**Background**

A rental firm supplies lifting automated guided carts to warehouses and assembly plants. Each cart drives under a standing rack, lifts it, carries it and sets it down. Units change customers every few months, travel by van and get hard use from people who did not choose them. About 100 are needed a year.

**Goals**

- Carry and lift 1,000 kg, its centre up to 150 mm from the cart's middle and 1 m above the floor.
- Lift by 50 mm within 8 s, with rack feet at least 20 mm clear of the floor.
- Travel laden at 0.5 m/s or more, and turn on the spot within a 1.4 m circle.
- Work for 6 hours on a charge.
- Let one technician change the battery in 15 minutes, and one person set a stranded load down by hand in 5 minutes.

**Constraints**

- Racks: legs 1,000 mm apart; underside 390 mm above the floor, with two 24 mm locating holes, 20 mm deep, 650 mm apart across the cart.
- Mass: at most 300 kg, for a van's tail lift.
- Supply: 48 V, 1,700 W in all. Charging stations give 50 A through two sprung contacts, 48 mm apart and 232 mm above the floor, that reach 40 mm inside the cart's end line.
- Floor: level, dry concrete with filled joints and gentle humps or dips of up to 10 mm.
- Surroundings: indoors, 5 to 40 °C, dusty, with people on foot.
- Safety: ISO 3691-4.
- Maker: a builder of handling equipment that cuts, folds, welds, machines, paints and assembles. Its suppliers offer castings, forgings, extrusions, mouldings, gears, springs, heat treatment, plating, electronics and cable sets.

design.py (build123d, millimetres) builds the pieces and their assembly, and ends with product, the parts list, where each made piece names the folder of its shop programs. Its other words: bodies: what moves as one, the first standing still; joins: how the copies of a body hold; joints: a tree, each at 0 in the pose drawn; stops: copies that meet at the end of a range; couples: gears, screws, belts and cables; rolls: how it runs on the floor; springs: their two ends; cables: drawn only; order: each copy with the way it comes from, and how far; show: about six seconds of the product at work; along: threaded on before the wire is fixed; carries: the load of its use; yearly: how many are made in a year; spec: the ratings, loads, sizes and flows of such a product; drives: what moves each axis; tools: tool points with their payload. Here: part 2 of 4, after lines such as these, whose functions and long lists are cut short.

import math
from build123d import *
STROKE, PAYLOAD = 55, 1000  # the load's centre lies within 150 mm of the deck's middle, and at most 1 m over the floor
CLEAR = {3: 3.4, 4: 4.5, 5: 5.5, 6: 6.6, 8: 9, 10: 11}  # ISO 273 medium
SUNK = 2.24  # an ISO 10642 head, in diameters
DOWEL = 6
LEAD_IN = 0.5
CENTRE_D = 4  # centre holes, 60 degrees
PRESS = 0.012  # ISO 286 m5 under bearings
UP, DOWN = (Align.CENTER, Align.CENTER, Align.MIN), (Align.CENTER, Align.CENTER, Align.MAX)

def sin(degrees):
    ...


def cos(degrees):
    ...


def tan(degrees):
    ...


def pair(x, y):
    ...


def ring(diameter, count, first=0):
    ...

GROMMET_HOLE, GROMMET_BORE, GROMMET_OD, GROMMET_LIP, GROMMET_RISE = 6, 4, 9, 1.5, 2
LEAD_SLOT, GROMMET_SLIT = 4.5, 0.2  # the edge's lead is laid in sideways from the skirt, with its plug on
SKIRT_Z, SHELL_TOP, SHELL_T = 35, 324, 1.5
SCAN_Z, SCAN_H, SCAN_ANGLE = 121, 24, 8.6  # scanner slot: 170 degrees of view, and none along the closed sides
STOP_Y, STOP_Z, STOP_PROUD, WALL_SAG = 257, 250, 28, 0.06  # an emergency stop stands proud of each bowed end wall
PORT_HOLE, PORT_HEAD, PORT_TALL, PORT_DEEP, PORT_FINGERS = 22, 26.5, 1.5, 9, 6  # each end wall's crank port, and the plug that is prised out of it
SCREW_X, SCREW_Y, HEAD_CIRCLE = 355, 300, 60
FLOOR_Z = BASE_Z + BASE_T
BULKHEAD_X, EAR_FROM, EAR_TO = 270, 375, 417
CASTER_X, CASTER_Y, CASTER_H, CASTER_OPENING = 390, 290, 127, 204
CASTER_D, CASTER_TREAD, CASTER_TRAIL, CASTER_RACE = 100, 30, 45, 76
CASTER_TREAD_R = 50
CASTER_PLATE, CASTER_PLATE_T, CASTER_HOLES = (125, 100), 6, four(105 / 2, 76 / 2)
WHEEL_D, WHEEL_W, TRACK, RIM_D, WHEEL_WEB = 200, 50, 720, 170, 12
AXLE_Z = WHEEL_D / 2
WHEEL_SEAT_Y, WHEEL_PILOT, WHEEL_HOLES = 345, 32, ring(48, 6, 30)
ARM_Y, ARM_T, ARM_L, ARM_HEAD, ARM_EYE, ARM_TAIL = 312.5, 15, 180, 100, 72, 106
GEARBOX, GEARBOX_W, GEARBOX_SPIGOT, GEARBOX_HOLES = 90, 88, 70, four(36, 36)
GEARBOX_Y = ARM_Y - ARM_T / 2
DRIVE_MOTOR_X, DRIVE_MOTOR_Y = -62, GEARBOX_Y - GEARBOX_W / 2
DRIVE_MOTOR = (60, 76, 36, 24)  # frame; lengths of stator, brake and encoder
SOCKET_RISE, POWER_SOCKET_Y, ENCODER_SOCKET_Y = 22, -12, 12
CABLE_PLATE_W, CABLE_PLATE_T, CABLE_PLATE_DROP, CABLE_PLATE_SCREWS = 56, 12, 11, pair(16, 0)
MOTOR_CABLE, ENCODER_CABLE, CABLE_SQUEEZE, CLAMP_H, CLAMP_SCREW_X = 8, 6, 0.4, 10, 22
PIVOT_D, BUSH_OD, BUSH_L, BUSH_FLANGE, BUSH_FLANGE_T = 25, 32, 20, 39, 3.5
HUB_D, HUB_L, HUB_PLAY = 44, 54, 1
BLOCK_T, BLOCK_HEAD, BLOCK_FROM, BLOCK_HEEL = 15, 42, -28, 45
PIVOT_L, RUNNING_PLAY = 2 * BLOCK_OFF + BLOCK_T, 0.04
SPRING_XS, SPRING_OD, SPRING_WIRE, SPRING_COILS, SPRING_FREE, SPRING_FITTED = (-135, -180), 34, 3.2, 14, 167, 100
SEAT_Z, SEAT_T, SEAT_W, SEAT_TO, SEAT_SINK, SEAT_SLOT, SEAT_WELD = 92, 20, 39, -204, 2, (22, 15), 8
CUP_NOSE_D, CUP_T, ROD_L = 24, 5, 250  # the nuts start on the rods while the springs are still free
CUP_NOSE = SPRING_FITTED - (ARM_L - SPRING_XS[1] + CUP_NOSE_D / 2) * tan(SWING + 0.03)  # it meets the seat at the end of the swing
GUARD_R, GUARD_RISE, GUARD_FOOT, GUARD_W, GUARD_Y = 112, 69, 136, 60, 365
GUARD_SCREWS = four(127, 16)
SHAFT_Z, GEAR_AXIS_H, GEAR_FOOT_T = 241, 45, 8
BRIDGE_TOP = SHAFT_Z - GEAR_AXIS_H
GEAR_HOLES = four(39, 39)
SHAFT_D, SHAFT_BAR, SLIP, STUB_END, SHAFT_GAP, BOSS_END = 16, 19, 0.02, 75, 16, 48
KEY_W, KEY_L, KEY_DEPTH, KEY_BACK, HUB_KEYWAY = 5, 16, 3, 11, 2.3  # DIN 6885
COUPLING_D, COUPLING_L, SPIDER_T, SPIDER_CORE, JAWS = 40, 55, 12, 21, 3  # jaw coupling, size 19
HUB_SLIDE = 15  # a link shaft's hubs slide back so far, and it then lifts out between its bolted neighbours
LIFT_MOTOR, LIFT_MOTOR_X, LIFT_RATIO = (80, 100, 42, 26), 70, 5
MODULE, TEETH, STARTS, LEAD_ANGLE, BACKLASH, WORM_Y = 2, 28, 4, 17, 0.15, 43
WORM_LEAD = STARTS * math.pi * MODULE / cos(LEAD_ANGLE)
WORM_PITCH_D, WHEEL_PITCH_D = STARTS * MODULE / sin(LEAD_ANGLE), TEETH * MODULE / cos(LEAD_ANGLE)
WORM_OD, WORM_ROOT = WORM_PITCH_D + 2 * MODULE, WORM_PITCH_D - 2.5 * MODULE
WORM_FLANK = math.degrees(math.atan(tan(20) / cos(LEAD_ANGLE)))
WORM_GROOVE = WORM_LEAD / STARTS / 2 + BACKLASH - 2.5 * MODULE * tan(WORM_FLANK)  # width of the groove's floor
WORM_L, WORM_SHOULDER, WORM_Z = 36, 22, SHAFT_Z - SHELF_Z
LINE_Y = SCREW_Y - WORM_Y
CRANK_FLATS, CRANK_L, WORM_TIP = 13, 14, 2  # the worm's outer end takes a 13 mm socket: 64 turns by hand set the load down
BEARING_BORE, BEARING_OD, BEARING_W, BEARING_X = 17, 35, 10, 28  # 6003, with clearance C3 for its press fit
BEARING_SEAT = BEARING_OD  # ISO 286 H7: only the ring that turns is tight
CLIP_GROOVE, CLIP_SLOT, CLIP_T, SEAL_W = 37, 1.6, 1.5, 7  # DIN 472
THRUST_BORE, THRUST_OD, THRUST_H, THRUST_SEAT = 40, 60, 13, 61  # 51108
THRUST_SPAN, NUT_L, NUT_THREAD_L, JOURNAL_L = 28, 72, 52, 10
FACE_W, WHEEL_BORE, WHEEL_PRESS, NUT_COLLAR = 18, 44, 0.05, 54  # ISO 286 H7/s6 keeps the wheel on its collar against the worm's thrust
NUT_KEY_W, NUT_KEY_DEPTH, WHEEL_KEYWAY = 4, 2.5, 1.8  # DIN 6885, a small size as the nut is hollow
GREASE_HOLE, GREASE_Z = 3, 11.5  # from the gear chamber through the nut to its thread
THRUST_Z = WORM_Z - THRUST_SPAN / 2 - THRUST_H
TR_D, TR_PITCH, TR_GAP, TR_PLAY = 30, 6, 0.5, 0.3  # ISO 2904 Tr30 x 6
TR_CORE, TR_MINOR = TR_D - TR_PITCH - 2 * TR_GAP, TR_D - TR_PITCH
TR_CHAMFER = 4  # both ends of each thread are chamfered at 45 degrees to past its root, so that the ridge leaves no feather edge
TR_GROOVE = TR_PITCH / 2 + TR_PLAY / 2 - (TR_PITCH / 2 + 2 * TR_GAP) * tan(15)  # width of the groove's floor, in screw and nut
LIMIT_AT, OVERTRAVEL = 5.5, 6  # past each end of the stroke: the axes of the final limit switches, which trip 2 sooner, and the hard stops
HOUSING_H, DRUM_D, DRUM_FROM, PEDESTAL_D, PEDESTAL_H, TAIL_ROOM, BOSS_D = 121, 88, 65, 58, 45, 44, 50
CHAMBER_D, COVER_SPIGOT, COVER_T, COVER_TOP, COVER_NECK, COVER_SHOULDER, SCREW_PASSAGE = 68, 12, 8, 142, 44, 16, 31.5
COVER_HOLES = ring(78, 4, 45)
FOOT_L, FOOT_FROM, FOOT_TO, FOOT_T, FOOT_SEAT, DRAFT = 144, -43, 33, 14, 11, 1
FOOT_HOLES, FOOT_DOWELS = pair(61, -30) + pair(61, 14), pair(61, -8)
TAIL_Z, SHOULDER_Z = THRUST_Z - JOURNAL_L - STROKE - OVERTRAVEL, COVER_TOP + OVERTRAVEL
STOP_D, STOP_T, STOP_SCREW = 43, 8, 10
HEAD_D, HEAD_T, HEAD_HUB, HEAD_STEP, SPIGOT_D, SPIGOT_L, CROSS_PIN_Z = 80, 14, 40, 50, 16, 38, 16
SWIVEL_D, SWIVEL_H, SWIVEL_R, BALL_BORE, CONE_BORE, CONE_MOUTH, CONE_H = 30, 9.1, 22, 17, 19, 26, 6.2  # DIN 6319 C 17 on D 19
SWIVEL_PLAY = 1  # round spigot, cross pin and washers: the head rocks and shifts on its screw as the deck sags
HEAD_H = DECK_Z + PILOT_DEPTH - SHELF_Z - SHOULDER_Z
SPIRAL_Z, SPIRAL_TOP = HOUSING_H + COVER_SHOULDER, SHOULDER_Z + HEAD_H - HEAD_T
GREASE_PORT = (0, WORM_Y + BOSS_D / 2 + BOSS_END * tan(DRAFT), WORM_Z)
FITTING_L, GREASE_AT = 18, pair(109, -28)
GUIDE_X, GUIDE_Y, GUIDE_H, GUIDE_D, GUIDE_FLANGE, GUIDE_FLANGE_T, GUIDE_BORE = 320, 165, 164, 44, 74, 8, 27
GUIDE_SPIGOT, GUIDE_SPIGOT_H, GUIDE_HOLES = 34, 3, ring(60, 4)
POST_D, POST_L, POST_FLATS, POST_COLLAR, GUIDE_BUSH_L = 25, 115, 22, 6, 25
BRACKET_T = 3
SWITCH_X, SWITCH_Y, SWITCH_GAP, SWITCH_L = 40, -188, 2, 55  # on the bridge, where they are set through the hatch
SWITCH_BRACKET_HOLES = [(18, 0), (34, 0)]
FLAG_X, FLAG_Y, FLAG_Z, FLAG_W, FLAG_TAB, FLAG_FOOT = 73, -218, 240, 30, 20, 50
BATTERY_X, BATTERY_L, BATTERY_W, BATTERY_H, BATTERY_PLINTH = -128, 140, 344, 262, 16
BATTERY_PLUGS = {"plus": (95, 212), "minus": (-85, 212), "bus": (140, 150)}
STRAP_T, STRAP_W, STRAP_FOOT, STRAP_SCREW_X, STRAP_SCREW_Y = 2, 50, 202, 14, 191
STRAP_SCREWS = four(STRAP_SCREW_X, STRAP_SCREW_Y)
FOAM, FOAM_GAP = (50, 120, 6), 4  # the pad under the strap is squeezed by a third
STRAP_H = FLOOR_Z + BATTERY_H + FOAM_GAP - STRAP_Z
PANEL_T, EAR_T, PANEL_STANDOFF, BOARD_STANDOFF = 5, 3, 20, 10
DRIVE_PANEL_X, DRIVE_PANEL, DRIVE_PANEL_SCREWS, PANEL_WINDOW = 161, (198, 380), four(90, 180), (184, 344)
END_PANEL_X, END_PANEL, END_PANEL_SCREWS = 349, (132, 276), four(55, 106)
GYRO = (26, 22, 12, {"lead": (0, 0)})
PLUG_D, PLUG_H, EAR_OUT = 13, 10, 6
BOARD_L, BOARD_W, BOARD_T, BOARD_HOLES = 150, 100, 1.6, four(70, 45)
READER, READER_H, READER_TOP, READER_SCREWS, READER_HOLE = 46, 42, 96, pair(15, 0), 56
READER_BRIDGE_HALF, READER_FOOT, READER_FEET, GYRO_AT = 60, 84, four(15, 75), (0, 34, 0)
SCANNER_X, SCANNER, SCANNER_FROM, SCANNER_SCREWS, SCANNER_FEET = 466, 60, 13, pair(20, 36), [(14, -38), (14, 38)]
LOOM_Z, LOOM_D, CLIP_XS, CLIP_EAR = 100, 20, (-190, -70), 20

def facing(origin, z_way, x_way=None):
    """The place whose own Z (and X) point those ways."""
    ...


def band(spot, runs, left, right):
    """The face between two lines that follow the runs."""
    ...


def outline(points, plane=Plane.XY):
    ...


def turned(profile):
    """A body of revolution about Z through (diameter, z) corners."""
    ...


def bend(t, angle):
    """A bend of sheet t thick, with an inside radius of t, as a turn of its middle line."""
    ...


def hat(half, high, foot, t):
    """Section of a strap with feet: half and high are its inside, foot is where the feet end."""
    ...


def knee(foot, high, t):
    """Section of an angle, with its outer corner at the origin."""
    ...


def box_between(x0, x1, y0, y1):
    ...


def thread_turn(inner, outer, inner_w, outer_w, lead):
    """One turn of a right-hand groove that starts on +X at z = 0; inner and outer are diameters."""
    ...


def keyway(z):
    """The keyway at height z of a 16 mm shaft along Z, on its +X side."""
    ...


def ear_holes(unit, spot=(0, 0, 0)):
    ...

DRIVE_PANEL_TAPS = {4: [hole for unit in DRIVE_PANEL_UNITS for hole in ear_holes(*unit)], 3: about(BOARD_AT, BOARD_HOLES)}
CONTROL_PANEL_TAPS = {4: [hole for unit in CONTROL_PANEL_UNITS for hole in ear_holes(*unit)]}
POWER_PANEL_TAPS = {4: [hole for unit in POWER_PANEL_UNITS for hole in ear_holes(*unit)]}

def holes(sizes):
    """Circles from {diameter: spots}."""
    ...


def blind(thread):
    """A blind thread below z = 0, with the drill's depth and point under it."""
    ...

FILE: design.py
# ---------------------------------------------------------------- Drive units
def make_arm():
    head, eye = ARM_HEAD / 2, ARM_EYE / 2
    low, high = SEAT_Z - AXLE_Z - SEAT_WELD, SEAT_Z - AXLE_Z + SEAT_T + SEAT_WELD
    with BuildPart() as arm:
        with BuildSketch() as side:
            add(outline([(ARM_L + eye, eye), (ARM_L - 50, eye), (head, head), (-head, head), (-head - 24, high), (-ARM_TAIL, high),
                         (-ARM_TAIL, low), (-head - 24, low), (-head, -head), (head, -head), (ARM_L - 50, -eye), (ARM_L + eye, -eye)]))
            fillet(side.vertices().filter_by_position(Axis.X, 1 - ARM_TAIL, ARM_L), 12)
            fillet(side.vertices().group_by(Axis.X)[-1], 30)
            add(holes({GEARBOX_SPIGOT: [(0, 0)], CLEAR[8]: GEARBOX_HOLES, HUB_D + 0.4: [(ARM_L, 0)]}), mode=Mode.SUBTRACT)
        extrude(amount=ARM_T)
    return arm.part


def sleeve(bore, outside, length, edge=LEAD_IN):
    """Profile of a plain ring on z = 0 with all edges broken."""
    return [(bore + 2 * edge, 0), (outside - 2 * edge, 0), (outside, edge), (outside, length - edge), (outside - 2 * edge, length), (bore + 2 * edge, length), (bore, length - edge), (bore, edge)]


def make_arm_hub():
    return turned(sleeve(BUSH_OD, HUB_D, HUB_L))


def make_spring_seat():
    centre, size = box_between(SEAT_TO, -ARM_TAIL, -SEAT_W / 2, SEAT_W / 2)
    with BuildPart() as seat:
        with BuildSketch() as flat:
            with Locations(centre):
                Rectangle(*size)
            fillet(flat.vertices().group_by(Axis.X)[0], 10)
            with Locations(*[(x, 0) for x in SPRING_XS]):
                SlotOverall(*SEAT_SLOT, mode=Mode.SUBTRACT)
        extrude(amount=SEAT_T)
        with Locations(*[(x, 0, SEAT_T) for x in SPRING_XS]):
            Hole((SPRING_OD + 2) / 2, SEAT_SINK)
    return seat.part


PIVOT_H = AXLE_Z - FLOOR_Z


def make_pivot_block():
    """A lug that is welded to base plate and bulkhead, with the pin's seat and its set screw."""
    head, heel = BLOCK_HEAD / 2, BULKHEAD_X - ARM_L
    with BuildPart() as lug:
        with BuildSketch():
            add(outline([(heel, 0), (heel, BLOCK_HEEL), (head, PIVOT_H + head - 10), (head - 10, PIVOT_H + head), (10 - head, PIVOT_H + head), (-head, PIVOT_H + head - 10), (BLOCK_FROM, 0)]))
            add(holes({PIVOT_D: [(0, PIVOT_H)]}), mode=Mode.SUBTRACT)
        extrude(amount=BLOCK_T)
        extrude(Plane((0, PIVOT_H, BLOCK_T / 2), x_dir=(1, 0, 0), z_dir=(0, 1, 0)) * holes({6: [(0, 0)]}), head, mode=Mode.SUBTRACT)
    return lug.part


PIVOT_RUN = PIVOT_D - RUNNING_PLAY
PIVOT_PROFILE = [(0, -PIVOT_L), (PIVOT_RUN - 3, -PIVOT_L), (PIVOT_RUN, 2 - PIVOT_L), (PIVOT_RUN, -2), (PIVOT_RUN - 1, -2), (PIVOT_RUN - 1, 0), (31, 0), (31, 4), (29, 5), (0, 5)]


def centre_hole(z):
    """A centre hole in the end face at z of a shaft that lies about the origin."""
    return turned([(0, z), (CENTRE_D, z), (0, z - math.copysign(CENTRE_D / 2 / tan(30), z))])


def make_pivot_pin():
    with BuildPart() as pin:
        add(turned(PIVOT_PROFILE))
        add(centre_hole(-PIVOT_L), mode=Mode.SUBTRACT)
    return pin.part


def make_spring():
    with BuildPart() as spring:
        Cylinder(SPRING_OD / 2, SPRING_FITTED, align=UP)
        Hole(SPRING_OD / 2 - SPRING_WIRE)
    return spring.part


CUP_PROFILE = [(13, -CUP_NOSE), (CUP_NOSE_D - 1, -CUP_NOSE), (CUP_NOSE_D, LEAD_IN - CUP_NOSE), (CUP_NOSE_D, 0), (SPRING_OD + 2, 0), (SPRING_OD + 2, CUP_T - 1), (SPRING_OD, CUP_T), (13, CUP_T)]


def make_spring_cup():
    return turned(CUP_PROFILE)


def make_dust_guard():
    t = SHELL_T
    runs = [GUARD_FOOT - GUARD_R - 2 * t, bend(t, 90), GUARD_RISE - 2 * t]
    with BuildPart() as guard:
        extrude(Plane.XZ * band((-GUARD_FOOT, t / 2, 0), [*runs, (GUARD_R + t / 2, -180), *runs[::-1]], -t / 2, t / 2), GUARD_W / 2, both=True)
        extrude(holes({CLEAR[5]: GUARD_SCREWS}), t, mode=Mode.SUBTRACT)
    return guard.part


CABLE_RISE = DRIVE_MOTOR[0] / 2 + SOCKET_RISE
CABLE_SEATS = {MOTOR_CABLE - CABLE_SQUEEZE: [(POWER_SOCKET_Y, CABLE_RISE)], ENCODER_CABLE - CABLE_SQUEEZE: [(ENCODER_SOCKET_Y, CABLE_RISE)]}
CLAMP_TAPS, CLAMP_HEADS = ([(side * CLAMP_SCREW_X, y, CABLE_PLATE_T / 2) for side in (-1, 1)] for y in (CABLE_RISE, CABLE_RISE + CLAMP_H))


def make_cable_plate():
    """The lower half of a split clamp: the motor's two leads are laid into it with their plugs on."""
    with BuildPart() as plate:
        with BuildSketch() as flat:
            with Locations((0, CABLE_RISE)):
                Rectangle(CABLE_PLATE_W, CABLE_RISE + CABLE_PLATE_DROP, align=(Align.CENTER, Align.MAX))
            fillet(flat.vertices().group_by(Axis.Y)[0], 6)
            add([holes({CLEAR[5]: CABLE_PLATE_SCREWS}), holes(CABLE_SEATS)], mode=Mode.SUBTRACT)
        extrude(amount=CABLE_PLATE_T)
        with Locations(*[facing(spot, "Y") for spot in CLAMP_TAPS]):
            add(blind(4), mode=Mode.SUBTRACT)
    return plate.part


def make_cable_clamp():
    with BuildPart() as clamp:
        with BuildSketch():
            with Locations((0, CABLE_RISE)):
                Rectangle(CABLE_PLATE_W, CLAMP_H, align=(Align.CENTER, Align.MIN))
            add(holes(CABLE_SEATS), mode=Mode.SUBTRACT)
        extrude(amount=CABLE_PLATE_T)
        with Locations(*[facing(spot, "Y") for spot in CLAMP_HEADS]):
            Hole(CLEAR[4] / 2, CLAMP_H)
    return clamp.part


# ---------------------------------------------------------------- Screw jack
WORM_AXIS = facing((0, WORM_Y, WORM_Z), "X", "Z")


def jack_casting(stock):
    """The outside of the housing, with stock on the faces that are machined. It parts on x = 0."""
    with BuildPart() as casting:
        with BuildSketch(Plane.YZ):
            with Locations((FOOT_FROM, -2 * stock - 2)):
                Rectangle(FOOT_TO - FOOT_FROM, FOOT_T + 2 * stock + 2, align=Align.MIN)
        extrude(amount=FOOT_L / 2, taper=DRAFT)
        mirror(about=Plane.YZ)
        fillet([edge for edge in casting.edges() if abs(edge.center().X) > FOOT_L / 2 - 0.1 and edge.length < 40], 10)
        add(turned([(0, 2), (PEDESTAL_D + 16, 2), (PEDESTAL_D + 16, FOOT_T - 2), (PEDESTAL_D, FOOT_T + 6), (PEDESTAL_D, PEDESTAL_H), (DRUM_D, DRUM_FROM), (DRUM_D, HOUSING_H + 2 * stock), (0, HOUSING_H + 2 * stock)]))
        reach = BOSS_END + stock
        with Locations(WORM_AXIS):
            add(turned([(0, -reach), (BOSS_D - 2 * stock * tan(DRAFT), -reach), (BOSS_D + 2 * BOSS_END * tan(DRAFT), 0), (BOSS_D - 2 * stock * tan(DRAFT), reach), (0, reach)]))
        fillet(casting.edges(Select.NEW), 4)
    return casting.part


def make_jack_housing():
    groove = BEARING_X + BEARING_W
    half = [(BEARING_SEAT, groove), (CLIP_GROOVE, groove), (CLIP_GROOVE, groove + CLIP_SLOT), (BEARING_SEAT, groove + CLIP_SLOT), (BEARING_SEAT, BOSS_END - LEAD_IN), (BEARING_SEAT + 1, BOSS_END), (0, BOSS_END)]
    with BuildPart() as housing:
        add(jack_casting(0))
        split(bisect_by=Plane.XY)
        add(turned([(0, 0), (TAIL_ROOM, 0), (TAIL_ROOM, THRUST_Z - JOURNAL_L), (THRUST_BORE, THRUST_Z - JOURNAL_L), (THRUST_BORE, THRUST_Z - LEAD_IN), (THRUST_BORE + 1, THRUST_Z), (THRUST_SEAT, THRUST_Z),
                    (THRUST_SEAT, THRUST_Z + THRUST_H), (CHAMBER_D, THRUST_Z + THRUST_H), (CHAMBER_D, HOUSING_H - LEAD_IN), (CHAMBER_D + 1, HOUSING_H), (0, HOUSING_H)]), mode=Mode.SUBTRACT)
        with Locations(WORM_AXIS):
            add(turned([(d, -z) for d, z in half[::-1]] + half), mode=Mode.SUBTRACT)
        extrude(holes({CLEAR[8]: FOOT_HOLES, DOWEL: FOOT_DOWELS}), FOOT_T, mode=Mode.SUBTRACT)
        extrude(Pos(Z=FOOT_SEAT) * holes({15: FOOT_HOLES}), 4, mode=Mode.SUBTRACT)
        with Locations(*[(x, y, HOUSING_H) for x, y in COVER_HOLES]):
            add(blind(5), mode=Mode.SUBTRACT)
        with Locations(facing(GREASE_PORT, "Y")):
            Hole(3, 14)  # M6 for the grease line, beside the worm
    return housing.part


COVER_SEAT = WORM_Z + THRUST_SPAN / 2 + THRUST_H + 0.1 - HOUSING_H
COVER_JOURNAL = WORM_Z + NUT_L / 2 + 2 - HOUSING_H
COVER_H = COVER_TOP - HOUSING_H
COVER_OUTSIDE = [(CHAMBER_D - 1, -COVER_SPIGOT), (CHAMBER_D - RUNNING_PLAY, LEAD_IN - COVER_SPIGOT), (CHAMBER_D - RUNNING_PLAY, 0), (DRUM_D, 0), (DRUM_D, COVER_T - 1), (DRUM_D - 2, COVER_T),
                 (COVER_NECK + 16, COVER_T), (COVER_NECK + 10, COVER_SHOULDER), (COVER_NECK, COVER_SHOULDER), (COVER_NECK, COVER_H - 1), (COVER_NECK - 2, COVER_H)]
COVER_INSIDE = [(SCREW_PASSAGE, COVER_H), (SCREW_PASSAGE, COVER_JOURNAL), (THRUST_BORE, COVER_JOURNAL), (THRUST_BORE, COVER_SEAT + LEAD_IN), (THRUST_BORE + 1, COVER_SEAT), (THRUST_SEAT, COVER_SEAT), (THRUST_SEAT, -COVER_SPIGOT)]


def make_jack_cover():
    with BuildPart() as cover:
        add(turned(COVER_OUTSIDE + COVER_INSIDE))
        extrude(holes({CLEAR[5]: COVER_HOLES}), COVER_T, mode=Mode.SUBTRACT)
    return cover.part


SHAFT_FIT = SHAFT_D - SLIP
WORM_HALF = [(WORM_OD, WORM_L / 2 - 2), (WORM_SHOULDER, WORM_L / 2 + 2), (WORM_SHOULDER, BEARING_X), (BEARING_BORE + PRESS, BEARING_X), (BEARING_BORE + PRESS, BOSS_END + 1),
             (SHAFT_FIT, BOSS_END + 3), (SHAFT_FIT, STUB_END - WORM_TIP), (SHAFT_FIT - 2 * WORM_TIP, STUB_END), (0, STUB_END)]


def make_worm():
    groove = thread_turn(WORM_ROOT, WORM_OD + 1, WORM_GROOVE, WORM_GROOVE + (WORM_OD + 1 - WORM_ROOT) * tan(WORM_FLANK), WORM_LEAD)
    with BuildPart() as worm:
        add(turned([(d, -z) for d, z in WORM_HALF[::-1]] + WORM_HALF))
        for start in range(STARTS):
            for turn in (-1, 0):
                add(Location((0, 0, turn * WORM_LEAD), (0, 0, start * 360 / STARTS)) * groove, mode=Mode.SUBTRACT)
        add([keyway(KEY_BACK - STUB_END), centre_hole(-STUB_END), centre_hole(STUB_END)], mode=Mode.SUBTRACT)
        with BuildSketch(Plane.XY.offset(STUB_END)):
            Circle(SHAFT_D)
            RegularPolygon(CRANK_FLATS / 2, 6, major_radius=False, mode=Mode.SUBTRACT)
        extrude(amount=-CRANK_L, mode=Mode.SUBTRACT)
    return worm.part


WHEEL_OD, THROAT_R, HOB_R = WHEEL_PITCH_D + 3 * MODULE, WORM_PITCH_D / 2 - MODULE, WORM_PITCH_D / 2 + 1.25 * MODULE


def flank_angle(r, z, side):
    """How far to one side the worm's thread reaches at radius r and height z of the wheel, as the two roll on each other."""
    reach = []
    for turn in (math.radians(k / 4) for k in range(-120, 121)):
        depth = WORM_Y - r * math.cos(turn)
        if math.hypot(depth, z) <= HOB_R:
            half = WORM_LEAD / STARTS / 4 + (WORM_PITCH_D / 2 - math.hypot(depth, z)) * tan(WORM_FLANK)
            feed = r * math.sin(turn) + WORM_LEAD * math.atan2(z, depth) / (2 * math.pi) - side * half
            reach.append(side * (turn - feed / (WHEEL_PITCH_D / 2)))
    return side * math.degrees(max(reach))


def tooth_gap():
    """The room that one thread of the worm needs, on the wheel's +Y side."""
    with BuildPart() as gap:
        for z in ((k / 3) * (FACE_W + 1) / 2 for k in range(-3, 4)):
            root, tip = WORM_Y - math.sqrt(HOB_R ** 2 - z ** 2) + 0.1, WHEEL_OD / 2 + 0.3
            radii = [root + (tip - root) * k / 5 for k in range(6)]
            left, right = ([(r * sin(flank_angle(r, z, side)), r * cos(flank_angle(r, z, side))) for r in radii] for side in (-1, 1))
            with BuildSketch(Plane.XY.offset(z)):
                with BuildLine():
                    Spline(*left)
                    Line(left[-1], right[-1])
                    Spline(*right[::-1])
                    Line(right[0], left[0])
                make_face()
        loft()
    return gap.part


def make_worm_wheel():
    """Its throat wraps the worm, so that the teeth bear along lines, with 130 MPa at full load."""
    gap = tooth_gap()
    with BuildPart() as wheel:
        add(turned([(d, z - FACE_W / 2) for d, z in sleeve(WHEEL_BORE, WHEEL_OD, FACE_W)]))
        Torus(WORM_Y, THROAT_R, mode=Mode.SUBTRACT)
        Box(WHEEL_BORE / 2 + WHEEL_KEYWAY, NUT_KEY_W, FACE_W, align=(Align.MIN, Align.CENTER, Align.CENTER), mode=Mode.SUBTRACT)
        add([Rot(0, 0, (tooth + 0.5) * 360 / TEETH) * gap for tooth in range(TEETH)], mode=Mode.SUBTRACT)
    return wheel.part


NUT_HALF = [(THRUST_BORE + PRESS, THRUST_SPAN / 2), (THRUST_BORE + PRESS, THRUST_SPAN / 2 + 7), (THRUST_BORE - 0.06, THRUST_SPAN / 2 + 8), (THRUST_BORE - 0.06, NUT_L / 2 - LEAD_IN), (THRUST_BORE - 1, NUT_L / 2)]
NUT_SEAT = [(NUT_COLLAR, -THRUST_SPAN / 2), (NUT_COLLAR, -FACE_W / 2), (WHEEL_BORE + WHEEL_PRESS, -FACE_W / 2), (WHEEL_BORE + WHEEL_PRESS, FACE_W / 2), (WHEEL_BORE - 0.4, FACE_W / 2 + 1), (WHEEL_BORE - 0.4, THRUST_SPAN / 2)]
NUT_RELIEF_D, NUT_RELIEF_Z = TR_MINOR + 2 * TR_CHAMFER, NUT_L / 2 - NUT_THREAD_L
NUT_INSIDE = [(NUT_RELIEF_D, NUT_L / 2), (TR_MINOR, NUT_L / 2 - TR_CHAMFER), (TR_MINOR, NUT_RELIEF_Z + TR_CHAMFER), (NUT_RELIEF_D, NUT_RELIEF_Z), (NUT_RELIEF_D, -NUT_L / 2)]
NUT_KEY = facing((WHEEL_BORE / 2 - NUT_KEY_DEPTH, 0, 0), "X", "Z")


def make_lift_nut():
    bore, root = TR_MINOR - 1, TR_D + 2 * TR_GAP
    groove = thread_turn(bore, root, TR_GROOVE + (root - bore) * tan(15), TR_GROOVE, TR_PITCH)
    with BuildPart() as nut:
        add(turned([(d, -z) for d, z in NUT_HALF[::-1]] + NUT_SEAT + NUT_HALF + NUT_INSIDE))
        with Locations(NUT_KEY):
            add(make_key(NUT_KEY_W), mode=Mode.SUBTRACT)
        with Locations(facing((0, 0, GREASE_Z), "Y")):
            Hole(GREASE_HOLE / 2, WHEEL_BORE)
        for turn in range(-3, NUT_L // 2 // TR_PITCH + 1):
            add(Pos(Z=turn * TR_PITCH) * groove, mode=Mode.SUBTRACT)
    return nut.part


SCREW_L, SCREW_FACE = SHOULDER_Z - TAIL_Z, TR_D - 2 * TR_CHAMFER
SCREW_PROFILE = [(0, 0), (SCREW_FACE, 0), (TR_D, TR_CHAMFER), (TR_D, SCREW_L - TR_CHAMFER), (SCREW_FACE, SCREW_L),
                 (SPIGOT_D, SCREW_L), (SPIGOT_D, SCREW_L + SPIGOT_L - 1), (SPIGOT_D - 2, SCREW_L + SPIGOT_L), (0, SCREW_L + SPIGOT_L)]
SCREW_GROOVE_Z = (WORM_Z - TAIL_Z + TR_PITCH / 2) % TR_PITCH  # its ridge lies in the nut's groove


def make_lift_screw():
    groove = thread_turn(TR_CORE, TR_D + 1, TR_GROOVE, TR_GROOVE + (TR_D + 1 - TR_CORE) * tan(15), TR_PITCH)
    with BuildPart() as screw:
        add(turned(SCREW_PROFILE))
        with Locations(Rot(180, 0, 0)):
            add(blind(STOP_SCREW), mode=Mode.SUBTRACT)
        with Locations(facing((0, 0, SCREW_L + CROSS_PIN_Z), "Y")):
            Hole((DOWEL + SWIVEL_PLAY) / 2, SPIGOT_D)
        for turn in range(-1, int(SCREW_L / TR_PITCH) + 1):
            add(Pos(Z=SCREW_GROOVE_Z + turn * TR_PITCH) * groove, mode=Mode.SUBTRACT)
    return screw.part


HEAD_OUTSIDE = [(HEAD_HUB - 1, 0), (HEAD_HUB, LEAD_IN), (HEAD_HUB, HEAD_H - HEAD_T - 6), (HEAD_STEP, HEAD_H - HEAD_T - 3), (HEAD_STEP, HEAD_H - HEAD_T), (HEAD_D, HEAD_H - HEAD_T), (HEAD_D, HEAD_H - LEAD_IN), (HEAD_D - 1, HEAD_H)]
HEAD_BORE, SWIVEL_ROOM = SPIGOT_D + SWIVEL_PLAY, SWIVEL_D + 2 * SWIVEL_PLAY
HEAD_INSIDE = [(HEAD_BORE, HEAD_H), (HEAD_BORE, SWIVEL_H), (SWIVEL_ROOM, SWIVEL_H), (SWIVEL_ROOM, LEAD_IN), (SWIVEL_ROOM + 1, 0)]

def make_head_flange():
    with BuildPart() as flange:
        add(turned(HEAD_OUTSIDE + HEAD_INSIDE))
        extrude(Pos(Z=HEAD_H) * holes({8: ring(HEAD_CIRCLE, 4)}), -HEAD_T, mode=Mode.SUBTRACT)
        with Locations(facing((0, 0, CROSS_PIN_Z), "Y")):
            Hole(DOWEL / 2, HEAD_HUB)
    return flange.part


STOP_HOLE, STOP_SINK = CLEAR[STOP_SCREW], SUNK * STOP_SCREW
STOP_PROFILE = [(STOP_HOLE, 0), (STOP_D - 0.4, 0), (STOP_D, 0.2), (STOP_D, STOP_T - LEAD_IN), (STOP_D - 1, STOP_T), (STOP_SINK, STOP_T), (STOP_HOLE, STOP_T - (STOP_SINK - STOP_HOLE) / 2)]


def make_stop_washer():
    return turned(STOP_PROFILE)


# ---------------------------------------------------------------- Shafts and guides
LINE_SHAFT_L, CROSS_SHAFT_L = (span - 2 * (STUB_END + SHAFT_GAP) for span in (SCREW_X, LINE_Y))
SET_SCREW_Z = SHAFT_GAP / 2 + KEY_BACK


def shaft_profile(length):
    shoulder = length / 2 - (COUPLING_L - SHAFT_GAP) / 2 - HUB_SLIDE
    half = [(SHAFT_BAR, shoulder - 0.3), (SHAFT_BAR - 0.6, shoulder), (SHAFT_FIT, shoulder), (SHAFT_FIT, length / 2 - LEAD_IN), (SHAFT_FIT - 1, length / 2), (0, length / 2)]
    return [(d, -z) for d, z in half[::-1]] + half


def link_shaft(length):
    with BuildPart() as shaft:
        add(turned(shaft_profile(length)))
        add([keyway(side * (length / 2 - KEY_BACK)) for side in (-1, 1)], mode=Mode.SUBTRACT)
    return shaft.part


def make_line_shaft():
    return link_shaft(LINE_SHAFT_L)


def make_cross_shaft():
    return link_shaft(CROSS_SHAFT_L)


GUIDE_OUTSIDE = [(GUIDE_SPIGOT - 1, -GUIDE_SPIGOT_H), (GUIDE_SPIGOT - RUNNING_PLAY, LEAD_IN - GUIDE_SPIGOT_H), (GUIDE_SPIGOT - RUNNING_PLAY, 0), (GUIDE_FLANGE, 0), (GUIDE_FLANGE, GUIDE_FLANGE_T - 1), (GUIDE_FLANGE - 2, GUIDE_FLANGE_T),
                 (GUIDE_D + 4, GUIDE_FLANGE_T), (GUIDE_D, GUIDE_FLANGE_T + 2), (GUIDE_D, GUIDE_H - 1), (GUIDE_D - 2, GUIDE_H)]
GUIDE_INSIDE = [(BUSH_OD + 1, GUIDE_H), (BUSH_OD, GUIDE_H - LEAD_IN), (BUSH_OD, GUIDE_H - GUIDE_BUSH_L), (GUIDE_BORE, GUIDE_H - GUIDE_BUSH_L), (GUIDE_BORE, -GUIDE_SPIGOT_H)]


def make_guide_housing():
    with BuildPart() as housing:
        add(turned(GUIDE_OUTSIDE + GUIDE_INSIDE))
        extrude(holes({CLEAR[6]: GUIDE_HOLES}), GUIDE_FLANGE_T, mode=Mode.SUBTRACT)
    return housing.part


# The motor's encoder ends the stroke, with the flag still clear of the face of either final limit switch.
SWITCH_HEIGHTS = [FLAG_Z - FLAG_TAB / 2 - LIMIT_AT - BRIDGE_TOP, FLAG_Z + FLAG_TAB / 2 + STROKE + LIMIT_AT - BRIDGE_TOP]


def make_switch_bracket():
    with BuildPart() as bracket:
        extrude(Plane.XZ * knee(42, SWITCH_HEIGHTS[1] + 18, BRACKET_T), 14, both=True)
        extrude(holes({CLEAR[5]: SWITCH_BRACKET_HOLES}), BRACKET_T, mode=Mode.SUBTRACT)
        with BuildSketch(Plane.YZ):
            with Locations(*[(0, z) for z in SWITCH_HEIGHTS]):
                SlotOverall(18, 12.4, rotation=90)  # the switches are set in these slots
        extrude(amount=BRACKET_T, mode=Mode.SUBTRACT)
    return bracket.part


# ---------------------------------------------------------------- Carriers of the electrics
def make_battery_strap():
    with BuildPart() as strap:
        extrude(Plane.YZ * hat(BATTERY_W / 2 + 0.5, STRAP_H, STRAP_FOOT, STRAP_T), STRAP_W / 2, both=True)
        extrude(holes({CLEAR[6]: STRAP_SCREWS}), STRAP_T, mode=Mode.SUBTRACT)
    return strap.part


def make_reader_bracket():
    with BuildPart() as bracket:
        extrude(Plane.YZ * hat(READER_BRIDGE_HALF, READER_TOP, READER_FOOT, BRACKET_T), 27, both=True)
        extrude(holes({CLEAR[5]: READER_FEET}), BRACKET_T, mode=Mode.SUBTRACT)
        extrude(Pos(Z=READER_TOP) * holes({CLEAR[4]: READER_SCREWS + ear_holes(GYRO, GYRO_AT)}), BRACKET_T, mode=Mode.SUBTRACT)
    return bracket.part


def make_scanner_bracket():
    with BuildPart() as bracket:
        extrude(Pos(X=-BRACKET_T) * (Plane.XZ * knee(30, 56, BRACKET_T)), SCANNER / 2 + 16, both=True)
        extrude(holes({CLEAR[5]: SCANNER_FEET}), BRACKET_T, mode=Mode.SUBTRACT)
        with BuildSketch(Plane.YZ):
            with Locations(*SCANNER_SCREWS):
                SlotOverall(9, CLEAR[4], rotation=90)  # the scan plane is levelled in these slots
        extrude(amount=-BRACKET_T, mode=Mode.SUBTRACT)
    return bracket.part


def panel(size, screws, taps):
    with BuildPart() as plate:
        with BuildSketch():
            RectangleRounded(*size, 8)
            add([holes({CLEAR[5]: screws}), holes(taps)], mode=Mode.SUBTRACT)
        extrude(amount=PANEL_T)
    return plate.part


def make_drive_panel():
    return panel(DRIVE_PANEL, DRIVE_PANEL_SCREWS, DRIVE_PANEL_TAPS)


def make_control_panel():
    return panel(END_PANEL, END_PANEL_SCREWS, CONTROL_PANEL_TAPS)


def make_power_panel():
    return panel(END_PANEL, END_PANEL_SCREWS, POWER_PANEL_TAPS)


def make_io_board():
    with BuildPart() as board:
        with BuildSketch():
            Rectangle(BOARD_L, BOARD_W)
            add(holes({3.2: BOARD_HOLES}), mode=Mode.SUBTRACT)
        extrude(amount=BOARD_T)
    return board.part


# ---------------------------------------------------------------- Standard parts
CAP_HEAD = {3: 5.5, 4: 7, 5: 8.5, 6: 10, 8: 13, 10: 16}


def socket_screw(profile, d, key, top):
    with BuildPart() as screw:
        add(turned(profile))
        with BuildSketch(Plane.XY.offset(top)):
            RegularPolygon(key / 2, 6, major_radius=False)
        extrude(amount=-0.4 * d, mode=Mode.SUBTRACT)
    return screw.part


def shank(d, length):
    return [(0, -length), (d - 1, -length), (d, 0.5 - length)]


def make_cap_screw(d, length):
    return socket_screw([*shank(d, length), (d, 0), (CAP_HEAD[d], 0), (CAP_HEAD[d], 0.9 * d), (0.9 * CAP_HEAD[d], d), (0, d)], d, 0.8 * d, d)


def make_button_screw(d, length):
    return socket_screw([*shank(d, length), (d, 0), (1.9 * d, 0), (1.9 * d, 0.08 * d), (1.5 * d, 0.35 * d), (0.8 * d, 0.55 * d), (0, 0.55 * d)], d, 0.6 * d, 0.55 * d)


def make_sunk_screw(d, length):
    return socket_screw([*shank(d, length), (d, (1 - SUNK) * d / 2), (SUNK * d, 0), (0, 0)], d, 0.6 * d, 0)


def make_set_screw(d, length):
    return socket_screw([*shank(d, length), (d, 0), (0, 0)], d, d / 2, 0)


def hexagon(flats, high, bore, stud=0):
    with BuildPart() as part:
        with BuildSketch():
            RegularPolygon(flats / 2, 6, major_radius=False, rotation=30)
        extrude(amount=high)
        if stud:
            Cylinder(bore / 2, stud, align=DOWN)
        with Locations((0, 0, high)):
            Hole(bore / 2, 2 * bore if stud else high)
    return part.part


def make_spring_rod():
    return turned([*shank(12, ROD_L), (12, 0), (0, 0)])


def make_dowel():
    return turned([(0, 0), (DOWEL - 1.2, 0), (DOWEL, 0.6), (DOWEL, 19.4), (DOWEL - 1.2, 20), (0, 20)])


def make_spring_pin():
    with BuildPart() as pin:
        add(turned([(3.6, 0), (5, 0), (DOWEL, -1.3), (DOWEL, 1.3 - HEAD_HUB), (5, -HEAD_HUB), (3.6, -HEAD_HUB)]))
        Box(0.7, DOWEL, HEAD_HUB, align=(Align.CENTER, Align.MAX, Align.MAX), mode=Mode.SUBTRACT)
    return pin.part


def make_key(width=KEY_W):
    with BuildPart() as key:
        with BuildSketch():
            SlotOverall(KEY_L, width)
        extrude(amount=width)
    return key.part


def jaws(first, count):
    """Sectors of a coupling, each a twelfth of its round."""
    with BuildSketch() as sectors:
        Circle(COUPLING_D / 2)
        Circle(SPIDER_CORE / 2, mode=Mode.SUBTRACT)
        wedge = outline([(0, 0), *((COUPLING_D * cos(90 / JAWS / 2), side * COUPLING_D * sin(90 / JAWS / 2)) for side in (-1, 1))])
        add(Sketch() + [Rot(0, 0, first + k * 360 / count) * wedge for k in range(count)], mode=Mode.INTERSECT)
    return sectors.sketch


def make_coupling_hub():
    with BuildPart() as hub:
        add(turned([(SHAFT_D, SHAFT_GAP / 2), (COUPLING_D, SHAFT_GAP / 2), (COUPLING_D, COUPLING_L / 2 - 1), (COUPLING_D - 2, COUPLING_L / 2), (SHAFT_D + 2, COUPLING_L / 2), (SHAFT_D, COUPLING_L / 2 - 1)]))
        Box(SHAFT_D / 2 + HUB_KEYWAY, KEY_W, COUPLING_L, align=(Align.MIN, Align.CENTER, Align.CENTER), mode=Mode.SUBTRACT)
        extrude(Pos(Z=-SPIDER_T / 2) * jaws(90 / JAWS, JAWS), (SPIDER_T + SHAFT_GAP) / 2, dir=(0, 0, 1))
        extrude(Plane.YZ * holes({6: [(0, SET_SCREW_Z)]}), COUPLING_D, mode=Mode.SUBTRACT)
    return hub.part


def make_coupling_spider():
    with BuildPart() as spider:
        with BuildSketch():
            add(jaws(0, 2 * JAWS))
            Circle(SPIDER_CORE / 2)
            Circle(SPIDER_CORE / 4, mode=Mode.SUBTRACT)
        extrude(amount=SPIDER_T / 2, both=True)
    return spider.part


def make_screw_cover():
    high = SPIRAL_TOP - SPIRAL_Z
    return turned([(COVER_NECK + 0.5, 0), (COVER_NECK + 4, 0), (HEAD_STEP + 4, high - 4), (HEAD_STEP + 4, high), (HEAD_STEP + 0.5, high), (HEAD_STEP + 0.5, high - 4)])


CONE_Z = CONE_H - (CONE_MOUTH - CONE_BORE) / 2 * tan(30)


def make_cone_washer():
    return turned([(CONE_BORE, 0), (SWIVEL_D, 0), (SWIVEL_D, CONE_H), (CONE_MOUTH, CONE_H), (CONE_BORE, CONE_Z)])


def make_ball_washer():
    """As it lies in its cone."""
    centre = CONE_Z - CONE_BORE / 2 * tan(30) + SWIVEL_R / cos(30)
    inner, outer = ((d / 2, centre - math.sqrt(SWIVEL_R ** 2 - d ** 2 / 4)) for d in (BALL_BORE, SWIVEL_D))
    with BuildPart() as washer:
        with BuildSketch(Plane.XZ):
            with BuildLine():
                RadiusArc(inner, outer, -SWIVEL_R)
                Polyline(outer, (SWIVEL_D / 2, SWIVEL_H), (BALL_BORE / 2, SWIVEL_H), inner)
            make_face()
        revolve(axis=Axis.Z)
    return washer.part


def make_port_plug():
    shaft, barb, inside = PORT_HOLE - 0.1, PORT_HOLE + 0.8, PORT_HOLE - 2.6
    with BuildPart() as plug:
        add(turned([(0, 0), (inside, 0), (inside, -PORT_DEEP), (shaft - 1, -PORT_DEEP), (barb, -SHELL_T - 1), (shaft, -SHELL_T), (shaft, 0), (PORT_HEAD, 0), (PORT_HEAD, PORT_TALL - 0.3),
                    (PORT_HEAD - 1, PORT_TALL), (0, PORT_TALL)]))
        with Locations((0, 0, -0.8)), PolarLocations(shaft / 2, PORT_FINGERS):
            Box(6, 2, PORT_DEEP, align=DOWN, mode=Mode.SUBTRACT)
    return plug.part


def make_circlip():
    with BuildPart() as clip:
        with BuildSketch():
            Circle(CLIP_GROOVE / 2)
            with Locations((0, -0.7)):
                Circle(CLIP_GROOVE / 2 - 2.7, mode=Mode.SUBTRACT)
            add(holes({5.4: pair(6, -14.6)}))
            add(holes({2.5: pair(6, -14.6)}), mode=Mode.SUBTRACT)
            Rectangle(6.8, CLIP_GROOVE, align=(Align.CENTER, Align.MAX), mode=Mode.SUBTRACT)
        extrude(amount=CLIP_T)
    return clip.part


def make_shaft_seal():
    return turned([(BEARING_BORE, 2), (20, 0), (26, 0), (26, 5), (31, 5), (31, 0), (BEARING_OD - 1, 0), (BEARING_OD, LEAD_IN), (BEARING_OD, SEAL_W), (20, SEAL_W), (20, 5)])


def make_bearing_inner():
    return turned(sleeve(BEARING_BORE, 22.8, BEARING_W, 0.2))


def make_bearing_outer():
    return turned([(22.9, 0.3), (29, 0.3), (29, 0), (BEARING_OD, 0), (BEARING_OD, BEARING_W), (29, BEARING_W), (29, BEARING_W - 0.3), (22.9, BEARING_W - 0.3)])


def make_thrust_race():
    return turned(sleeve(THRUST_BORE + 2, THRUST_OD, 4, 0.4))


def make_thrust_runner():
    """The shaft washer with the ring of balls under it."""
    return turned([(48, 4), (52, 4), (58, 6.5), (54, 9), (THRUST_OD - 0.2, 9), (THRUST_OD - 0.2, THRUST_H), (THRUST_BORE, THRUST_H), (THRUST_BORE, 9), (46, 9), (42, 6.5)])


def make_pivot_bush():
    return turned([(PIVOT_D, BUSH_FLANGE_T - BUSH_L), (BUSH_OD - 1, BUSH_FLANGE_T - BUSH_L), (BUSH_OD, BUSH_FLANGE_T - BUSH_L + LEAD_IN), (BUSH_OD, 0), (BUSH_FLANGE, 0), (BUSH_FLANGE, BUSH_FLANGE_T), (PIVOT_D, BUSH_FLANGE_T)])


def make_guide_bush():
    return turned(sleeve(POST_D, BUSH_OD, GUIDE_BUSH_L))


def make_grease_fitting(stud):
    """A push-in end for a 4 mm grease line, with an M6 stud or, without one, an M6 thread for a nipple."""
    with BuildPart() as fitting:
        with BuildSketch():
            RegularPolygon(5, 6, major_radius=False)
        extrude(amount=FITTING_L - 4)
        Cylinder(4, FITTING_L, align=UP)
        Cylinder(3, stud or 7, align=DOWN if stud else UP, mode=Mode.ADD if stud else Mode.SUBTRACT)
        Hole(1, FITTING_L)
    return fitting.part


def make_grease_nipple():
    with BuildPart() as nipple:
        with BuildSketch():
            RegularPolygon(3.5, 6, major_radius=False)
        extrude(amount=3)
        add(turned([*shank(6, 5.5), (6, 3), (4.4, 6), (6.5, 8.5), (3.5, 10.5), (0, 10.5)]))
    return nipple.part


def make_nylon_nut():
    with BuildPart() as nut:
        add(hexagon(7, 3.2, 4))
        add(turned([(4, 3.2), (6.6, 3.2), (6.6, 4.4), (5.6, 5), (4, 5)]))
    return nut.part


def make_grommet():
    out = [(GROMMET_HOLE, 0), (GROMMET_OD, 0), (GROMMET_OD, GROMMET_LIP - 0.5), (GROMMET_OD - 1, GROMMET_LIP), (GROMMET_BORE, GROMMET_LIP)]
    with BuildPart() as grommet:
        add(turned(out + [(d, -SHELL_T - z) for d, z in out[::-1]]))
        Box(GROMMET_SLIT, GROMMET_OD, 8 * SHELL_T, align=(Align.CENTER, Align.MIN, Align.CENTER), mode=Mode.SUBTRACT)
    return grommet.part


def make_battery_pad():
    with BuildPart() as pad:
        Box(*FOAM, align=DOWN)
    return pad.part


def make_loom_clip():
    with BuildPart() as clip:
        with BuildSketch(Plane.XZ):
            with Locations((0, LOOM_D / 2 + 1.5)):
                Circle(LOOM_D / 2 + 1.5)
            Rectangle(CLIP_EAR + 6, 3, align=Align.MIN)
            with Locations((0, LOOM_D / 2 + 1.5)):
                Circle(LOOM_D / 2, mode=Mode.SUBTRACT)
        extrude(amount=6, both=True)
        with Locations((CLIP_EAR, 0, 3)):
            Hole(CLEAR[5] / 2, 3)
    return clip.part


# ---------------------------------------------------------------- Bought running gear
CASTER_AXLE = (-CASTER_TRAIL, 0, CASTER_D / 2 - CASTER_H)
CASTER_CROWN = -16.2


def make_caster_plate():
    with BuildPart() as plate:
        with BuildSketch():
            RectangleRounded(*CASTER_PLATE, 10)
            add(holes({CLEAR[8]: CASTER_HOLES}), mode=Mode.SUBTRACT)
        extrude(amount=-CASTER_PLATE_T)
        Cylinder(CASTER_RACE / 2, -CASTER_CROWN - 0.1, align=DOWN)
        with Locations((0, 0, -CASTER_PLATE_T)):
            Cylinder(12.05, -CASTER_CROWN, align=DOWN, mode=Mode.SUBTRACT)
    return plate.part


def make_caster_fork():
    inside, leg = CASTER_TREAD + 2, 5
    with BuildPart() as fork:
        add(turned([(0, -CASTER_PLATE_T - 1), (24, -CASTER_PLATE_T - 1), (24, CASTER_CROWN), (CASTER_RACE, CASTER_CROWN), (CASTER_RACE, -23), (0, -23)]))
        with BuildSketch(Plane.XZ):
            add(outline([(24, -17), (-34, -17), (CASTER_AXLE[0] - 11, CASTER_AXLE[2]), (CASTER_AXLE[0] + 8, CASTER_AXLE[2] - 8), (24, -29)]))
            with Locations((CASTER_AXLE[0], CASTER_AXLE[2])):
                Circle(12)
        extrude(amount=inside + leg, both=True)
        with Locations((0, 0, -24)):
            Box(120, 2 * inside, 100, align=DOWN, mode=Mode.SUBTRACT)
        with Locations(CASTER_AXLE):
            Cylinder(8, 2 * inside, rotation=(90, 0, 0))
            Cylinder(12, 1.8, rotation=(90, 0, 0))
    return fork.part


def make_caster_wheel():
    """One of a castor's two wheels. Each turns by itself, so that they roll round each other as the castor swivels."""
    inner, outer = 1, CASTER_TREAD + 1
    edge = CASTER_D - 2 * (CASTER_TREAD_R - math.sqrt(CASTER_TREAD_R ** 2 - (CASTER_TREAD / 2) ** 2))
    corners = [(d / 2, z) for d, z in [(edge, inner), (16.1, inner), (16.1, outer + 0.9), (24, outer + 0.9), (24, outer), (44, outer), (48, outer - 4), (72, outer - 4), (76, outer), (edge, outer)]]
    with BuildPart() as wheel:
        with BuildSketch(Plane.XZ):
            with BuildLine():
                Polyline(*corners)
                ThreePointArc(corners[-1], (CASTER_D / 2, (inner + outer) / 2), corners[0])
            make_face()
        revolve(axis=Axis.Z)
    return wheel.part


TREAD_FROM = TRACK / 2 - WHEEL_W / 2 - WHEEL_SEAT_Y


def make_wheel_core():
    with BuildPart() as core:
        add(turned([(WHEEL_PILOT + 1, 0), (RIM_D - 14, 0), (RIM_D - 12, TREAD_FROM), (RIM_D, TREAD_FROM), (RIM_D, TREAD_FROM + WHEEL_W), (RIM_D - 12, TREAD_FROM + WHEEL_W),
                    (RIM_D - 18, WHEEL_WEB), (WHEEL_PILOT, WHEEL_WEB), (WHEEL_PILOT, LEAD_IN)]))
        extrude(holes({CLEAR[8]: WHEEL_HOLES}), WHEEL_WEB, mode=Mode.SUBTRACT)
    return core.part


def make_tyre():
    return turned([(RIM_D, TREAD_FROM), (WHEEL_D - 8, TREAD_FROM), (WHEEL_D, TREAD_FROM + 4), (WHEEL_D, TREAD_FROM + WHEEL_W - 4), (WHEEL_D - 8, TREAD_FROM + WHEEL_W), (RIM_D, TREAD_FROM + WHEEL_W)])


FLANGE_Z = WHEEL_SEAT_Y - GEARBOX_Y
CABLE_PLATE_TAPS = [(GEARBOX / 2, 0, -GEARBOX_W / 2 + x) for x, y in CABLE_PLATE_SCREWS]


def make_drive_gearbox():
    with BuildPart() as case:
        with BuildSketch():
            RectangleRounded(GEARBOX, GEARBOX, 6)
        extrude(amount=-GEARBOX_W)
        Cylinder(GEARBOX_SPIGOT / 2 - SLIP, 10, align=UP)
        with Locations((DRIVE_MOTOR_X, 0, -GEARBOX_W / 2)):
            Box(-DRIVE_MOTOR_X - GEARBOX / 2, DRIVE_MOTOR[0], DRIVE_MOTOR[0], align=(Align.MIN, Align.CENTER, Align.CENTER))
            Cylinder(7.1, -2 * DRIVE_MOTOR_X, rotation=(0, 90, 0), mode=Mode.SUBTRACT)
        add(turned([(0, 10), (62.2, 10), (62.2, -24), (30.2, -24), (30.2, -80), (0, -80)]), mode=Mode.SUBTRACT)
        extrude(holes({8: GEARBOX_HOLES}), -18, mode=Mode.SUBTRACT)
        with Locations(*[facing(spot, "X") for spot in CABLE_PLATE_TAPS]):
            Hole(2.5, 10)
    return case.part


def make_drive_output():
    with BuildPart() as flange:
        add(turned([(0, -79.9), (30, -79.9), (30, -23.9), (62, -23.9), (62, FLANGE_Z), (WHEEL_PILOT - RUNNING_PLAY, FLANGE_Z), (WHEEL_PILOT - RUNNING_PLAY, FLANGE_Z + 7), (WHEEL_PILOT - 2, FLANGE_Z + 8), (0, FLANGE_Z + 8)]))
        extrude(Pos(Z=FLANGE_Z) * holes({8: WHEEL_HOLES}), -16, mode=Mode.SUBTRACT)
    return flange.part


def motor_sockets(motor):
    """The mouths of the power and encoder plugs, in the motor's own axes: Z runs from its face to its tail."""
    frame, stator, brake, encoder = motor
    return (frame / 2 + SOCKET_RISE, POWER_SOCKET_Y, stator - 36), (frame / 2 + SOCKET_RISE, ENCODER_SOCKET_Y, stator + brake - 12)


def motor_section(frame, start, length, bore, mouth=None):
    with BuildPart() as section:
        with BuildSketch(Plane.XY.offset(start)) as square:
            Rectangle(frame, frame)
            chamfer(square.vertices(), frame / 7)
            Circle(bore / 2, mode=Mode.SUBTRACT)
        extrude(amount=length)
        if mouth:
            with Locations(mouth):
                Cylinder(7, 16, align=UP)
            with Locations((mouth[0] + 8, mouth[1], mouth[2] + 15)):
                Box(SOCKET_RISE + 12, 17, 17, align=(Align.MAX, Align.CENTER, Align.MIN))
    return section.part


def make_motor(motor):
    return motor_section(motor[0], 0, motor[1], motor[0] / 2 + 0.2, motor_sockets(motor)[0])


def make_brake(motor):
    return motor_section(motor[0], motor[1], motor[2], 12.2)


def make_encoder(motor):
    with BuildPart() as cap:
        add(motor_section(motor[0] - 4, motor[1] + motor[2], motor[3], 8.2, motor_sockets(motor)[1]))
        with Locations((0, 0, sum(motor[1:]))):
            Cylinder(6, 4, align=DOWN)
    return cap.part


def make_rotor(motor, shaft, reach):
    frame, stator, brake, encoder = motor
    return turned([(0, -reach), (shaft, -reach), (shaft, 0.1), (frame / 2, 0.1), (frame / 2, stator - 0.1), (12, stator - 0.1), (12, stator + brake - 0.1), (8, stator + brake - 0.1),
                   (8, stator + brake + encoder - 6), (0, stator + brake + encoder - 6)])


def gear_case(length, width, top):
    """A gearbox case on its foot plate, about the point where its shafts cross."""
    with BuildPart() as case:
        with BuildSketch(Plane.XY.offset(-GEAR_AXIS_H)):
            RectangleRounded(2 * BOSS_END, 2 * BOSS_END, 8)
            add(holes({CLEAR[6]: GEAR_HOLES}), mode=Mode.SUBTRACT)
        extrude(amount=GEAR_FOOT_T)
        with BuildSketch(Plane.XY.offset(-GEAR_AXIS_H)):
            RectangleRounded(length, width, 5)
        extrude(amount=GEAR_AXIS_H + top)
    return case.part


def gear_shaft(ends, gear=()):
    """A shaft along Z with a keyed stub at one or both ends; gear: corners of the blank that it carries."""
    stub = [(20, BOSS_END), (SHAFT_FIT, BOSS_END + 2), (SHAFT_FIT, STUB_END - LEAD_IN), (SHAFT_FIT - 1, STUB_END), (0, STUB_END)]
    with BuildPart() as shaft:
        add(turned([*([(d, -z) for d, z in stub[::-1]] if len(ends) == 2 else []), *gear, *stub]))
        add([keyway(end * (STUB_END - KEY_BACK)) for end in ends])
    return shaft.part


def make_mitre_box():
    with BuildPart() as case:
        add(gear_case(60, 60, 30))
        Cylinder(25, 2 * BOSS_END, rotation=(0, 90, 0))
        Cylinder(25, BOSS_END, rotation=(-90, 0, 0), align=UP)
        Box(44, 44, 46, mode=Mode.SUBTRACT)
        Cylinder(10.1, 2 * BOSS_END, rotation=(0, 90, 0), mode=Mode.SUBTRACT)
        Cylinder(10.1, BOSS_END, rotation=(-90, 0, 0), align=UP, mode=Mode.SUBTRACT)
    return case.part


def make_mitre_input():
    return gear_shaft([1], [(0, 12), (23, 12), (39, 20), (39, 21.9), (20, 21.9)])


def make_mitre_output():
    return gear_shaft([-1, 1], [(20, -21.9), (39, -21.9), (39, -20), (23, -12), (20, -12)])


def make_lift_gearbox():
    with BuildPart() as case:
        add(gear_case(84, 62, 42))
        Cylinder(25, 2 * BOSS_END, rotation=(90, 0, 0))
        Cylinder(30, LIFT_MOTOR_X, rotation=(0, 90, 0), align=UP)
        with Locations((LIFT_MOTOR_X - 5, 0, 0)):
            Box(10, LIFT_MOTOR[0], LIFT_MOTOR[0])
        Cylinder(10.1, 2 * BOSS_END, rotation=(90, 0, 0), mode=Mode.SUBTRACT)
        Cylinder(9.6, LIFT_MOTOR_X, rotation=(0, 90, 0), align=UP, mode=Mode.SUBTRACT)
        Cylinder(34, 46, rotation=(90, 0, 0), mode=Mode.SUBTRACT)
    return case.part


def make_lift_output():
    return gear_shaft([-1, 1], [(20, 10), (64, 10), (64, 22.9), (20, 22.9)])


# ---------------------------------------------------------------- Bought electrics
def make_unit(unit, corner=3, fins=0):
    """A case on two screw ears, with a keyed plug on each terminal."""
    length, width, high, terminals = unit
    with BuildPart() as case:
        with BuildSketch():
            RectangleRounded(length, width, corner)
        extrude(amount=high)
        if fins:
            with Locations(*[(0, side * width / 2, high / 2) for side in (-1, 1)]), GridLocations((length - 12) / fins, 0, fins, 1):
                Box(4, 10, high, mode=Mode.SUBTRACT)
        with BuildSketch():
            RectangleRounded(length + 4 * EAR_OUT, 16, 3)
            add(holes({CLEAR[4]: ear_holes(unit)}), mode=Mode.SUBTRACT)
        extrude(amount=EAR_T)
        with BuildSketch(Plane.XY.offset(high)):
            with Locations(*terminals.values()):
                Circle(PLUG_D / 2)
                Rectangle(2, PLUG_D / 2 + 1, align=(Align.CENTER, Align.MIN))
        extrude(amount=PLUG_H)
    return case.part


def make_battery():
    with BuildPart() as pack:
        with BuildSketch():
            RectangleRounded(BATTERY_L, BATTERY_W, 6)
        extrude(amount=BATTERY_H)
        fillet(pack.edges().group_by(Axis.Z)[-1], 4)
        with BuildSketch():
            RectangleRounded(BATTERY_L - 2 * BATTERY_PLINTH, BATTERY_W - 2 * BATTERY_PLINTH, 8)
        extrude(amount=-5)
        with Locations(*[(0, y, BATTERY_H) for y in (-110, 110)]):
            Box(90, 40, 24, align=DOWN, mode=Mode.SUBTRACT)
            Box(90, 10, 8, align=DOWN)  # sunk handles
        with Locations(*[facing((-BATTERY_L / 2, y, z), "-X") for y, z in BATTERY_PLUGS.values()]):
            Cylinder(10, PLUG_H, align=UP)
    return pack.part


SCANNER_TOP = SCAN_Z - FLOOR_Z - 17
SCANNER_PLUG = (SCANNER / 2, SCANNER / 2 + PLUG_H, 30)


def make_scanner():
    with BuildPart() as body:
        with BuildSketch(Plane.XY.offset(SCANNER_FROM)):
            RectangleRounded(SCANNER, SCANNER, 4, align=(Align.MIN, Align.CENTER))
        extrude(amount=SCANNER_TOP - SCANNER_FROM)
        with Locations(facing(SCANNER_PLUG, "Y")):
            Cylinder(PLUG_D / 2, PLUG_H, align=DOWN)
        extrude(Plane.YZ * holes({4: SCANNER_SCREWS}), 10, mode=Mode.SUBTRACT)
        with Locations((SCANNER / 2, 0, SCANNER_TOP)):
            add(make_scanner_hood(), mode=Mode.SUBTRACT)
    return body.part


def make_scanner_hood():
    return turned([(0, -4), (52, -4), (52, -2), (48, -2), (48, 0), (56, 0), (50, 30), (44, 34), (0, 34)])


READER_PLUG = (READER / 2 + PLUG_H, 0, -READER_H / 2)


def make_code_reader():
    with BuildPart() as camera:
        with BuildSketch():
            RectangleRounded(READER, READER, 5)
        extrude(amount=-READER_H)
        Cylinder(16, READER_H + 8, align=DOWN)
        with Locations(facing(READER_PLUG, "X")):
            Cylinder(PLUG_D / 2, PLUG_H, align=DOWN)
        extrude(holes({4: READER_SCREWS}), -10, mode=Mode.SUBTRACT)
    return camera.part


def make_lift_switch():
    return turned([(0, 0), (10.5, 0), (10.5, 2), (12, 2), (12, SWITCH_L - 8), (10, SWITCH_L - 8), (10, SWITCH_L), (0, SWITCH_L)])


BUTTON_BACK = -47


def stem(z, play=0):
    """The collared stem that keeps a button or knob in its body, as a profile from its tip up to z."""
    return [(0, z - 12 - play), (14 + play, z - 12 - play), (14 + play, z - 9), (8 + play, z - 9), (8 + play, z)]


def button_lug(play=0):
    """The lug of a contact block, which lies in a notch of its barrel."""
    with BuildPart() as lug:
        with Locations((0, 11, -14)):
            Box(3 + play, 4 + play, 4, align=DOWN)
    return lug.part


def make_button_barrel():
    with BuildPart() as barrel:
        add(turned([(0, -18), (22, -18), (22, 0), (29.5, 0), (29.5, 9), (26, 11), (22.5, 11), (22.5, 5), *stem(5, 0.1)[::-1]]))
        add(button_lug(0.1), mode=Mode.SUBTRACT)
    return barrel.part


def make_button_cap():
    return turned([*stem(5), (22.4, 5), (22.4, 10), (21, 11), (0, 11)])


def make_stop_head():
    with BuildPart() as head:
        add(turned([*stem(5), (22.4, 5), (22.4, 15), (40, 15), (40, STOP_PROUD), (0, STOP_PROUD)]))
        fillet(head.edges().group_by(Axis.Z)[-1], 9)
    return head.part


def make_key_lock():
    with BuildPart() as lock:
        add(make_button_cap())
        with BuildSketch(Plane.YZ):
            Rectangle(8, 20, align=(Align.CENTER, Align.MIN))
            Rectangle(8, 8, align=(Align.CENTER, Align.MIN), mode=Mode.SUBTRACT)
            with Locations((0, 27)):
                RectangleRounded(24, 20, 7)
        extrude(amount=1, both=True)
    return lock.part


def make_button_nut():
    with BuildPart() as nut:
        with BuildSketch(Plane.XY.offset(-SHELL_T)):
            Circle(14.5)
            add(holes({22: [(0, 0)], 2.5: ring(29, 8)}), mode=Mode.SUBTRACT)
        extrude(amount=-6)
    return nut.part
